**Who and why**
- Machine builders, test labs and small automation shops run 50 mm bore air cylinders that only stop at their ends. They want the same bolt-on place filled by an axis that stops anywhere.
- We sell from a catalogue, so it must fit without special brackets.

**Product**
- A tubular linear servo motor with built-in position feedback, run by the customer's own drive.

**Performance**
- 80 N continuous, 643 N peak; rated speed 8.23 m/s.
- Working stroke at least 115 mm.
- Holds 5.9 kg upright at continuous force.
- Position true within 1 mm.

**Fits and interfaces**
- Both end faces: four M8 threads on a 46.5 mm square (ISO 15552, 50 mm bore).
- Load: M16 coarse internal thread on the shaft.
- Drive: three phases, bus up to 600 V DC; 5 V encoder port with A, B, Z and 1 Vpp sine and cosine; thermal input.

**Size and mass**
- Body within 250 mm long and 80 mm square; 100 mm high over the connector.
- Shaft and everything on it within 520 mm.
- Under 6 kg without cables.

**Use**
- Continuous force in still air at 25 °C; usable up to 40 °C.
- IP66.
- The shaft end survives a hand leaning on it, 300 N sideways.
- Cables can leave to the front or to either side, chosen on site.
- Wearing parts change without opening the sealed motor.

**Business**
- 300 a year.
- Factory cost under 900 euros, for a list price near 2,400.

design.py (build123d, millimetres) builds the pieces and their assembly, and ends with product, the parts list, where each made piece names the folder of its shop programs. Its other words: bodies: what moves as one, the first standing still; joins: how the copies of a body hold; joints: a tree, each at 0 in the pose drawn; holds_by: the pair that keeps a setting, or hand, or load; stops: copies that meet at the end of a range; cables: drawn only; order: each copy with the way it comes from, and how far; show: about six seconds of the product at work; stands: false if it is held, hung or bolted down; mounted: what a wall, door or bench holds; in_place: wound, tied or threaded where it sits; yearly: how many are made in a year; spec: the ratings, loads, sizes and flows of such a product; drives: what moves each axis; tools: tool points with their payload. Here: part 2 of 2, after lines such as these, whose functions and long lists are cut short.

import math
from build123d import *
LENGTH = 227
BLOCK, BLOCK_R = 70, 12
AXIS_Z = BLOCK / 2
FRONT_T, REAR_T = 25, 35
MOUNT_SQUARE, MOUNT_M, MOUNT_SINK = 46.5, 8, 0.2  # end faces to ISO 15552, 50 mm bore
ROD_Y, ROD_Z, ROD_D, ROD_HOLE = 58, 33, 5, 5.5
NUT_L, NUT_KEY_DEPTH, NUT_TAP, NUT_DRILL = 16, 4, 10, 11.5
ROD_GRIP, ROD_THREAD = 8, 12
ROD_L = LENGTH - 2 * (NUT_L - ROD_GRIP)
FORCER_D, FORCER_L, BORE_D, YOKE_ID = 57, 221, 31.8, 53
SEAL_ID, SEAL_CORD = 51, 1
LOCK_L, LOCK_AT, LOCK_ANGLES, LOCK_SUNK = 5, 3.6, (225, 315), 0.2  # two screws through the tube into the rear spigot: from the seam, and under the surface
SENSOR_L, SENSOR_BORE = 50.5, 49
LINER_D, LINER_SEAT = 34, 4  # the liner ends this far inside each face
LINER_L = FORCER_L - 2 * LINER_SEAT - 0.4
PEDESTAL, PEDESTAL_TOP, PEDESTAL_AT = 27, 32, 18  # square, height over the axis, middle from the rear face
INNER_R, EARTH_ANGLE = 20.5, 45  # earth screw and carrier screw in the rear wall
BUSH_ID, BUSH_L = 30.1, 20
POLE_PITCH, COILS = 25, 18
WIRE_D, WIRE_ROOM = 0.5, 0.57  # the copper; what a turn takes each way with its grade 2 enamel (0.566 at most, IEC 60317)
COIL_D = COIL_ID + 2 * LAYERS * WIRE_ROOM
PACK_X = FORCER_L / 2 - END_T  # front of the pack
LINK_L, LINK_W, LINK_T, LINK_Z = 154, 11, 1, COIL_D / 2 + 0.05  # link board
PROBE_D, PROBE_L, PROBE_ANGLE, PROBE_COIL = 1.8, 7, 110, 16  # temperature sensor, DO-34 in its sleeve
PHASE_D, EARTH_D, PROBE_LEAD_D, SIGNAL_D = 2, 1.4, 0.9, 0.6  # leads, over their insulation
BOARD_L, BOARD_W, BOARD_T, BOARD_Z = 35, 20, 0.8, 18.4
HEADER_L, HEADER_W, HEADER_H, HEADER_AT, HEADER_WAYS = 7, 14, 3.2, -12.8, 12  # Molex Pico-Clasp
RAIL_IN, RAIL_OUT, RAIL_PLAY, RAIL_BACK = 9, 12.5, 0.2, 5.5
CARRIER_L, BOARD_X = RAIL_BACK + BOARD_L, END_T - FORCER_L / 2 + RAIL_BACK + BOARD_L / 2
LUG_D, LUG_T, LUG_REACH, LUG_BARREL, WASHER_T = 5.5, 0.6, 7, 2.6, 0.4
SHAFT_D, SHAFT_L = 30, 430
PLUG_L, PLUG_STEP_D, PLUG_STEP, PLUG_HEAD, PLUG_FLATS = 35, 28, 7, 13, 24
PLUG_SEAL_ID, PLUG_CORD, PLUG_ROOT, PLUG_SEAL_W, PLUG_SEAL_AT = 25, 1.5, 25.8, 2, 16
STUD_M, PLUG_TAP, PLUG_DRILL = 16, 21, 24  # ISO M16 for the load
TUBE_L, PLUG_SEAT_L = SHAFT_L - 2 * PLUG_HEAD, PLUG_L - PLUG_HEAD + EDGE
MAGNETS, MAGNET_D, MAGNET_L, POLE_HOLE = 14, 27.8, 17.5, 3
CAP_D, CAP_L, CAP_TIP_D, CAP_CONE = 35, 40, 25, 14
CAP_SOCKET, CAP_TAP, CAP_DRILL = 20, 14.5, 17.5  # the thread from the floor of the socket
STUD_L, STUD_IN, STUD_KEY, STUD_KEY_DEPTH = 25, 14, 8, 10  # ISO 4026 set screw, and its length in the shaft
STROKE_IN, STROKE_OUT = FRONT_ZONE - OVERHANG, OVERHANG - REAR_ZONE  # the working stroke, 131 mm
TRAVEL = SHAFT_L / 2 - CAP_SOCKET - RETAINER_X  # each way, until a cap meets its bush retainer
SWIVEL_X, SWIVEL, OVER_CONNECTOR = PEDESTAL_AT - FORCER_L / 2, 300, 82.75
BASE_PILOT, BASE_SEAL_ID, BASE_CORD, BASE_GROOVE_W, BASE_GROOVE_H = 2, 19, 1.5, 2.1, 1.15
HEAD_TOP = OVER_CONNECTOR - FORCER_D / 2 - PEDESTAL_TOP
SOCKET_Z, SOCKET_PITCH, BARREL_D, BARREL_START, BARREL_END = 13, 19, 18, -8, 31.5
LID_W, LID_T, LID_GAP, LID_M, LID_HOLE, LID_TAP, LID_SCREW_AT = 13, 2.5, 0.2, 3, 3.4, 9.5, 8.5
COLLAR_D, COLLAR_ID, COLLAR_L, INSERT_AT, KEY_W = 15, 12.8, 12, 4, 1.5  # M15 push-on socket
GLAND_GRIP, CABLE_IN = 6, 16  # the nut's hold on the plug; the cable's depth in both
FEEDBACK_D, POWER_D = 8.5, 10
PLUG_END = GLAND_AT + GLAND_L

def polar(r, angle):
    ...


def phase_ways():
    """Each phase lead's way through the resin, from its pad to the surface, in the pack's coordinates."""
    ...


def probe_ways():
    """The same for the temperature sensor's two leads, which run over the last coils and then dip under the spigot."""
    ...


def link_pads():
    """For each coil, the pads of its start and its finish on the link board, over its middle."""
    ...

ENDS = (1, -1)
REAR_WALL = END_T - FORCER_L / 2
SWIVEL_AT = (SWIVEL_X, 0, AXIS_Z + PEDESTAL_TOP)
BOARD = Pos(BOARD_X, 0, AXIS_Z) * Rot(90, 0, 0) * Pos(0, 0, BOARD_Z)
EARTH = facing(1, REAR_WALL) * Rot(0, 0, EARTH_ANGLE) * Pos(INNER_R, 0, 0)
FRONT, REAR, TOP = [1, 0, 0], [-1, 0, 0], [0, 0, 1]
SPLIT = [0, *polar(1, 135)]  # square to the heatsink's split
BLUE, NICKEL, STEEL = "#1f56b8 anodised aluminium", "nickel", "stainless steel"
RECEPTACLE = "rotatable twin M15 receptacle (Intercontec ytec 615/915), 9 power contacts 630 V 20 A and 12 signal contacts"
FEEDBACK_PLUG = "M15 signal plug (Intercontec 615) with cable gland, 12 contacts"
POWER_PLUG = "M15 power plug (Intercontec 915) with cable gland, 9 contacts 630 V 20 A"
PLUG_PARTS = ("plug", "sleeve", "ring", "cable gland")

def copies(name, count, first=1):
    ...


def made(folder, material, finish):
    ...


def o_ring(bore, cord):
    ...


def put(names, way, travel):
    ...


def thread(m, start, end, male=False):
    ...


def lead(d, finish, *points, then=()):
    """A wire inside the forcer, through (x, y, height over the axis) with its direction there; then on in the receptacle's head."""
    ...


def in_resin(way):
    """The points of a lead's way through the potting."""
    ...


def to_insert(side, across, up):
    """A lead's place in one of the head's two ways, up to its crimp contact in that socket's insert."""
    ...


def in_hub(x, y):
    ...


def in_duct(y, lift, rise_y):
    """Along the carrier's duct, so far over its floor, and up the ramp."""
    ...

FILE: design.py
def signal_lead(k):
    """From the header round the liner's rear end, in a bundle of three by four, to the feedback socket."""
    a, b = (k % 3 - 1) * SIGNAL_D, (k // 3 - 1.5) * SIGNAL_D
    start = (BOARD * Pos(HEADER_AT - HEADER_L / 2, k - (HEADER_WAYS - 1) / 2, BOARD_T + HEADER_H / 2)).position
    r, x = INNER_R + 1 + a, REAR_WALL + RAIL_BACK / 2 - b
    round_liner = [((x, *polar(r, angle)), [0, *polar(1, angle - 90)]) for angle in (152, 118)]
    return lead(SIGNAL_D, "blue plastic", ((start.X, start.Y, start.Z - AXIS_Z), REAR), *round_liner, ((SWIVEL_X - 3.5 - b, -2 - a, PEDESTAL_TOP - 4), TOP),
                in_hub(-2.5 - b, -2.5 - a), then=to_insert(-1, -a, b))


CABLE_X, CABLE_Z = SWIVEL_X + BARREL_END + PLUG_END, AXIS_Z + PEDESTAL_TOP + SOCKET_Z

coil_leads = [lead(WIRE_D, "copper", ((PACK_X + x, y, COIL_D / 2 - WIRE_ROOM), TOP), ((PACK_X + x, y, LINK_Z), TOP)) for x, y in sum(link_pads(), [])]
phase_leads = [lead(PHASE_D, colour, *in_resin(way), *in_duct(k * PHASE_D, 1.3, k * PHASE_D + 1), in_hub(0.5, k * PHASE_D + 1), then=to_insert(1, k * PHASE_D, 0.5))
               for k, way, colour in zip((-1, 0, 1), phase_ways(), ("brown plastic", "black plastic", "grey plastic"))]
sensor_leads = [lead(PROBE_LEAD_D, "white plastic", *in_resin(way), *in_duct(way[-1][0], 1.5, k - 3.6), in_hub(3, k - 3), then=to_insert(1, k - 2, -1.5))
                for k, way in enumerate(probe_ways())]
signal_leads = [signal_lead(k) for k in range(HEADER_WAYS)]
lug_tip = (EARTH * Pos(0, LUG_REACH, LUG_BARREL / 2)).position
earth_lead = lead(EARTH_D, "green plastic", ((lug_tip.X, lug_tip.Y, lug_tip.Z - AXIS_Z), [0, -1, 0.7]), ((SWIVEL_X - 5, 3.5, SENSOR_BORE / 2), [0.5, -0.4, 1]),
                  in_hub(-2.5, 2), then=to_insert(1, 1, 2.7))

product = {
    "name": "Tubular linear servo motor",
    "yearly": 300,
    "pieces": {
        "Front block": made("front_block", "aluminium 6061-T6", BLUE),
        "Rear block": made("rear_block", "aluminium 6061-T6", BLUE),
        "Heatsink half": made("heatsink_half", "aluminium 6063-T6", "#161619 anodised aluminium"),
        "Tie rod": {**made("tie_rod", "stainless steel 303", STEEL),
                    "threads": [thread(ROD_D, [0, 0, way * ROD_L / 2], [0, 0, way * (ROD_L / 2 - ROD_THREAD)], male=True) for way in ENDS]},
        "Sleeve nut": {**made("sleeve_nut", "stainless steel 303", STEEL), "threads": [thread(ROD_D, [0, 0, -NUT_L], [0, 0, NUT_TAP - NUT_L])]},
        "Housing tube": made("housing_tube", "mild steel S235", NICKEL),
        "Front end piece": made("front_end_piece", "phenolic laminate", "dark grey plastic"),
        "Sensor housing": made("sensor_housing", "stainless steel 303", STEEL),
        "Liner": made("liner", "phenolic laminate", "dark grey plastic"),
        "Coil": made("coil", "copper", "copper"),  # enamelled wire, grade 2, class H, bonded with varnish
        "Coil divider": made("coil_divider", "PET", "light grey plastic"),
        "Insulation wrap": made("insulation_wrap", "PET", "white plastic"),
        "Link board": made("link_board", "FR4", "green plastic"),
        "Position board": made("position_board", "FR4", "green plastic"),
        "Board carrier": made("board_carrier", "PA12", "white plastic"),
        "Bush": made("bush", "PTFE", "black plastic"),  # a carbon-filled bearing grade, which drains the shaft's charge to the sensor housing
        "Bush retainer": made("bush_retainer", "aluminium 6061-T6", BLUE),
        "Shaft tube": made("shaft_tube", "stainless steel 316", STEEL),
        "Shaft plug": {**made("shaft_plug", "stainless steel 303", STEEL), "threads": [thread(STUD_M, [0, 0, 0], [0, 0, -PLUG_TAP])]},
        "Pole piece": made("pole_piece", "mild steel S235", "steel"),
        "Stack pad": made("stack_pad", "foam", "black rubber"),  # silicone sponge
        "Shaft cap": {**made("shaft_cap", "aluminium 6061-T6", BLUE), "threads": [thread(STUD_M, [0, 0, CAP_SOCKET], [0, 0, CAP_SOCKET + CAP_TAP])]},
        "Cap stud": {"bought": f"ISO4026 M{STUD_M}x{STUD_L}", "finish": STEEL},
        "Magnet": {"bought": f"NdFeB disc magnet N48SH, {MAGNET_D} x {MAGNET_L}, magnetised axially, nickel plated, to 150 C",
                   "material": "NdFeB", "finish": NICKEL, "grams": 80},  # north on its +z face: like poles meet across each pole piece
        "Potting": {"bought": "epoxy potting resin, class F", "material": "epoxy resin", "finish": "dark red plastic", "grams": 102},
        "Temperature sensor": {"bought": "KTY84-130 temperature sensor in a 4 kV polyimide sleeve, 603 ohm at 25 C", "material": "glass", "finish": "orange plastic", "grams": 0.04},
        "Board header": {"bought": "Molex Pico-Clasp 12-way socket with plug, 50 V 1 A, to 105 C", "material": "PA6", "finish": "white plastic", "grams": 0.4},
        "Earth lug": {"bought": "ring terminal M2.5 for 0.75 mm2 earth wire", "material": "copper", "finish": "tin", "grams": 0.4},
        "Earth washer": {"bought": "DIN 6798 A toothed lock washer for M2.5", "material": "stainless steel 304", "finish": STEEL, "grams": 0.05},
        "Receptacle base": {"bought": RECEPTACLE, "material": "zinc", "finish": NICKEL, "grams": 15},
        "Receptacle head": {"bought": RECEPTACLE, "material": "zinc", "finish": "chrome", "grams": 60,
                            "threads": [thread(LID_M, [LID_SCREW_AT, 0, HEAD_TOP - LID_T], [LID_SCREW_AT, 0, HEAD_TOP - LID_TAP])]},
        "Receptacle lid": {"bought": "sealed lid of the twin M15 receptacle", "material": "zinc", "finish": "chrome", "grams": 5},
        "Feedback plug": {"bought": FEEDBACK_PLUG, "material": "brass", "finish": "chrome", "grams": 20},
        "Feedback sleeve": {"bought": FEEDBACK_PLUG, "material": "PA6", "finish": "#2a2a30 plastic", "grams": 2},
        "Feedback ring": {"bought": FEEDBACK_PLUG, "material": "PA6", "finish": "#2a2a30 plastic", "grams": 1},
        "Feedback cable gland": {"bought": FEEDBACK_PLUG, "material": "brass", "finish": "chrome", "grams": 10},
        "Power plug": {"bought": POWER_PLUG, "material": "brass", "finish": "chrome", "grams": 20},
        "Power sleeve": {"bought": POWER_PLUG, "material": "PA6", "finish": "#2a2a30 plastic", "grams": 2},
        "Power ring": {"bought": POWER_PLUG, "material": "PA6", "finish": "#f58a3c plastic", "grams": 1},
        "Power cable gland": {"bought": POWER_PLUG, "material": "brass", "finish": "chrome", "grams": 9},
        "End seal": o_ring(SEAL_ID, SEAL_CORD),
        "Liner seal": o_ring(LINER_D, SEAL_CORD),
        "Plug seal": o_ring(PLUG_SEAL_ID, PLUG_CORD),
        "Receptacle seal": o_ring(BASE_SEAL_ID, BASE_CORD),
        "Clamp screw": {"bought": "ISO4762 M4x12", "finish": STEEL},
        "Retainer screw": {"bought": "ISO10642 M2.5x6", "finish": STEEL},
        "Housing screw": {"bought": f"ISO10642 M2.5x{LOCK_L}", "finish": STEEL},
        "Receptacle screw": {"bought": "ISO4762 M2.5x8", "finish": STEEL},
        "Carrier screw": {"bought": "ISO4762 M2.5x8", "finish": STEEL},
        "Earth screw": {"bought": "ISO4762 M2.5x5", "finish": STEEL},
        "Head screw": {"bought": "ISO10642 M3x8", "finish": STEEL},
    },
    "bodies": {
        "forcer": ["Front block-1", "Rear block-1"],
        "shaft": ["Shaft tube-1", *copies("Shaft plug", 2), *copies("Plug seal", 2), *copies("Stack pad", 2), *copies("Pole piece", MAGNETS + 1),
                  *copies("Magnet", MAGNETS), *copies("Cap stud", 2), *copies("Shaft cap", 2)],
        "connector": ["Receptacle head-1", "Receptacle lid-1", "Head screw-1", *[f"{kind} {part}-1" for kind in ("Feedback", "Power") for part in PLUG_PARTS]],
    },
    # The forcer is closed for life, and needs no heatsink kit to stay so: both end pieces are bonded into the tube, and the resin stands in the rear spigot.
    # The two housing screws clock the sensor housing and, metal on metal, carry its earth on to the tube. Bushes and receptacle are changed from outside.
    # Sleeve nuts take 1.5 N m (1.5 kN a rod) and clamp screws 0.5 N m. The small screws get medium thread locker, except the earth and housing screws.
    # Each stud is set in its cap with high-strength locker. Its end in the shaft stays dry and takes 10 N m from a strap wrench on either cap,
    #   so that cap and stud come off as one and free the load thread.
    "joins": [
        *[[name, "Shaft tube-1", "glue"] for name in copies("Shaft plug", 2) + copies("Pole piece", MAGNETS + 1) + copies("Magnet", MAGNETS)],
        *[[name, "Liner-1", "glue"] for name in ["Front end piece-1", *copies("Coil", COILS), *copies("Coil divider", COILS + 1)]],
        *[[name, "Housing tube-1", "glue"] for name in ("Front end piece-1", "Insulation wrap-1", "Sensor housing-1")],
        *[[name, "Potting-1", "glue"] for name in ["Insulation wrap-1", "Link board-1", "Liner-1", "Sensor housing-1", *copies("Coil", COILS)]],
        *[[name, "Link board-1", "solder"] for name in copies("Coil", COILS)],  # by the two ends of its wire
        ["Temperature sensor-1", f"Coil-{PROBE_COIL}", "glue"],
        ["Position board-1", "Board carrier-1", "glue"],
        ["Board header-1", "Position board-1", "solder"],
        *[[name, shell, "clamp"] for name in copies("Heatsink half", 2) for shell in ("Housing tube-1", "Sensor housing-1")],
        *[[f"{kind} sleeve-1", "Receptacle head-1", "snap"] for kind in ("Feedback", "Power")],
    ],
    # The range is from cap to cap. The drive keeps to the working stroke within it, and the machine's guard covers the gaps that the caps close.
    # The caps only keep the shaft from sliding out; as with any such motor, the machine brings the buffers for a runaway, and a brake for upright use.
    # The round shaft is also free to turn in its bushes
    "joints": [
        {"name": "stroke", "type": "slide", "on": "forcer", "moves": "shaft", "at": [0, 0, AXIS_Z], "axis": FRONT, "range": [-TRAVEL, TRAVEL]},
        {"name": "swivel", "type": "hinge", "on": "forcer", "moves": "connector", "at": list(SWIVEL_AT), "axis": TOP,
         "range": [-SWIVEL / 2, SWIVEL / 2], "holds_by": ["Receptacle base-1", "Receptacle head-1"]},
    ],
    "stops": [
        {"joint": "stroke", "at": -TRAVEL, "between": ["Shaft cap-1", "Bush retainer-1"]},
        {"joint": "stroke", "at": TRAVEL, "between": ["Shaft cap-2", "Bush retainer-2"]},
        *[{"joint": "swivel", "at": way * SWIVEL / 2, "between": ["Receptacle head-1", "Receptacle base-1"]} for way in ENDS],
    ],
    # Direct drive at 40 N/A: 2.0 A give the rated 80 N, and 16.2 A the peak. Its top speed needs a longer shaft: this stroke allows 5.9 m/s.
    # Eddy currents in tube, blocks, heatsink and sensor housing drag with 6 N for each m/s.
    "drives": [{"joint": "stroke", "by": ["Coil-9", "Magnet-7"], "rated": 80, "peak": 643, "speed": 8230, "brake": False}],
    # The load screws onto the shaft's M16 thread. The payload is what the rated force holds upright on the bare shaft, with both caps off;
    # lying, as here, it only has to be speeded up.
    "tools": [{"on": "Shaft plug-1", "at": [SHAFT_L / 2, 0, AXIS_Z], "payload_kg": 5.9}],
    # Motor rail: three phases from the outside servo drive, 600 V DC bus, 2.0 A rated and 16.2 A peak, by the orange cable (4 x 1.5 mm2 and a pair),
    #   the power socket and three double-insulated 0.5 mm2 leads to the link board, which feeds both stars of coils.
    #   Its earth core ends on the screw in the sensor housing. The liner parts the shaft from the winding; the load that is screwed to it earths it.
    # Temperature sensor: 2 mA from the drive's thermal input, by the orange cable's pair and two white leads in 4 kV sleeves; the drive trips at 105 C.
    # Sensor rail: 5 V, 0.2 A from the drive's encoder port, by the grey cable (6 pairs), the signal socket and twelve leads, round the liner to the position board,
    #   which makes its own 3.3 V and sends back A, B and Z (RS-422) and sine and cosine (1 Vpp).
    # All inner leads end in crimp contacts in the sockets' keyed inserts, and twist freely in the swivel's hub.
    # There is no brake and no fan. Fuses, current limit and stop button belong to the cabinet, where the button works the drive's safe torque off.
    # Both cables run on from the floor to that cabinet
    "cables": [
        {"d": FEEDBACK_D, "finish": "#b9c0cb rubber", "through": [
            ["connector", [CABLE_X - CABLE_IN, -SOCKET_PITCH / 2, CABLE_Z], FRONT], ["connector", [CABLE_X + 8, -SOCKET_PITCH / 2, CABLE_Z], FRONT],
            ["connector", [35, -2, 78], [1, 0.3, -0.05]], ["connector", [92, 26, 75.5], [1, 0.45, -0.08]], ["connector", [130, 48, 50], [0.6, 0.45, -1]],
            ["connector", [143, 60, FEEDBACK_D / 2], [0.1, 0.15, -1]]]},
        {"d": POWER_D, "finish": "#f5742a rubber", "through": [
            ["connector", [CABLE_X - CABLE_IN, SOCKET_PITCH / 2, CABLE_Z], FRONT], ["connector", [CABLE_X + 8, SOCKET_PITCH / 2, CABLE_Z], FRONT],
            ["connector", [35, 21, 77.5], [1, 0.4, -0.08]], ["connector", [78, 44, 65], [1, 0.6, -0.55]], ["connector", [109, 63, 39], [0.65, 0.4, -1]],
            ["connector", [122, 71, POWER_D / 2], [0.25, 0.2, -1]]]},
        *phase_leads, earth_lead, *sensor_leads, *signal_leads, *coil_leads,
    ],
    "order": [
        {"put": ["Front end piece-1"]},
        put("End seal-1", REAR, 10),
        put("Liner-1", REAR, 10),
        *[put(name, REAR, LINER_L) for k in range(1, COILS + 1) for name in (f"Coil divider-{k}", f"Coil-{k}")],
        put(f"Coil divider-{COILS + 1}", REAR, LINER_L),
        put("Link board-1", TOP, 10),
        put("Temperature sensor-1", TOP, 10),
        put("Insulation wrap-1", REAR, LINER_L),
        put("Housing tube-1", REAR, FORCER_L),
        {"group": "sensor", "steps": [{"put": ["Position board-1"]}, put("Board header-1", [0, -1, 0], 10), put("Board carrier-1", REAR, CARRIER_L + 10)]},
        {"group": "rear end", "steps": [
            {"put": ["Sensor housing-1"]}, put("Liner seal-1", FRONT, SENSOR_L + 5),
            *[put(f"Earth {part}-1", FRONT, SENSOR_L + 5) for part in ("lug", "washer", "screw")],
            put("@sensor", FRONT, SENSOR_L + 5), put("Carrier screw-1", FRONT, SENSOR_L + 5)]},
        # The stator's five leads are 160 long. Their tips go into the duct while the housing is still off the liner, and the ramp turns them out of the window.
        put("@rear end", REAR, SENSOR_L + 15),
        *[put(f"Housing screw-{k}", [0, *polar(1, angle)], 10) for k, angle in enumerate(LOCK_ANGLES, 1)],
        {"put": ["Potting-1"], "in_place": "poured"},  # under vacuum, by a nozzle through the window and down the duct; the front end is down, and no core is needed
        # All leads are cut 50 over the pedestal and crimped in the open. They pass up the hub, and go into their inserts while the lid is off.
        put("Receptacle seal-1", TOP, 10),
        put(["Receptacle base-1", "Receptacle head-1"], TOP, 10),
        put(copies("Receptacle screw", 4), TOP, 15),  # the head is swung 35 degrees each way for the rear screws, and 55 for the front ones
        put("Receptacle lid-1", TOP, 10),
        put("Head screw-1", TOP, 15),
        *[step for k, way in ((1, FRONT), (2, REAR)) for step in (
            put(f"Bush-{k}", way, BUSH_L + 5), put(f"Bush retainer-{k}", way, 10), put(copies("Retainer screw", 2, 2 * k - 1), way, 15))],
        put("Heatsink half-1", FRONT, LENGTH),
        put("Heatsink half-2", [-v for v in SPLIT], 45),
        put(copies("Clamp screw", 2), SPLIT, 20),
        put(copies("Clamp screw", 2, 3), [-v for v in SPLIT], 20),
        put("Rear block-1", REAR, REAR_T + 5),
        put("Front block-1", FRONT, FRONT_T + 5),
        put(copies("Tie rod", 4), FRONT, LENGTH),
        put(copies("Sleeve nut", 4, 5), REAR, NUT_L + 5),
        put(copies("Sleeve nut", 4), FRONT, NUT_L + 5),
        {"group": "shaft", "steps": [
            {"put": ["Shaft plug-2"]}, put("Plug seal-2", FRONT, PLUG_L), put("Shaft tube-1", FRONT, PLUG_L), put("Stack pad-2", FRONT, TUBE_L),
            *[put(name, FRONT, TUBE_L) for k in range(1, MAGNETS + 1) for name in (f"Pole piece-{k}", f"Magnet-{k}")],
            put(f"Pole piece-{MAGNETS + 1}", FRONT, PLUG_L), put("Stack pad-1", FRONT, PLUG_L),
            {"group": "front plug", "steps": [{"put": ["Shaft plug-1"]}, put("Plug seal-1", REAR, PLUG_L)]},
            put("@front plug", FRONT, PLUG_L)]},
        put("@shaft", FRONT, SHAFT_L),
        *[step for k, way, back in ((1, FRONT, REAR), (2, REAR, FRONT)) for step in (
            {"group": f"cap {k}", "steps": [{"put": [f"Shaft cap-{k}"]}, put(f"Cap stud-{k}", back, CAP_L)]}, put(f"@cap {k}", way, CAP_L))],
        *[put([f"{kind} {part}-1" for part in PLUG_PARTS], FRONT, COLLAR_L + 5) for kind in ("Feedback", "Power")],
    ],
    "show": [
        {"move": {"stroke": STROKE_IN}, "seconds": 1},
        {"move": {"stroke": STROKE_OUT}, "seconds": 0.8},
        {"move": {"stroke": STROKE_IN}, "seconds": 0.8},
        {"move": {"stroke": STROKE_IN + 50}, "seconds": 0.7},
        {"move": {"stroke": STROKE_IN + 100}, "seconds": 0.7},
        {"move": {"stroke": STROKE_OUT}, "seconds": 0.7},
        {"move": {"stroke": 0}, "seconds": 1.3},
    ],
    "stands": False,
    "mounted": ["Front block-1", "Rear block-1"],
    "spec": {
        "grams": 5070,
        "size": [SHAFT_L + 2 * (CAP_L - CAP_SOCKET), BLOCK, None],
        "volts": 600, "watts": 45, "ip": 66,
        "mates": [["Front block-1", f"holes {MOUNT_SQUARE}"], ["Rear block-1", f"holes {MOUNT_SQUARE}"], ["Shaft plug-1", "M16"]],
        "loads": [{"on": "Shaft cap-1", "newtons": 643, "way": REAR}, {"on": "Shaft cap-2", "newtons": 300, "way": [0, 0, -1]}],  # peak force; a hand leaning on the shaft
    },
}
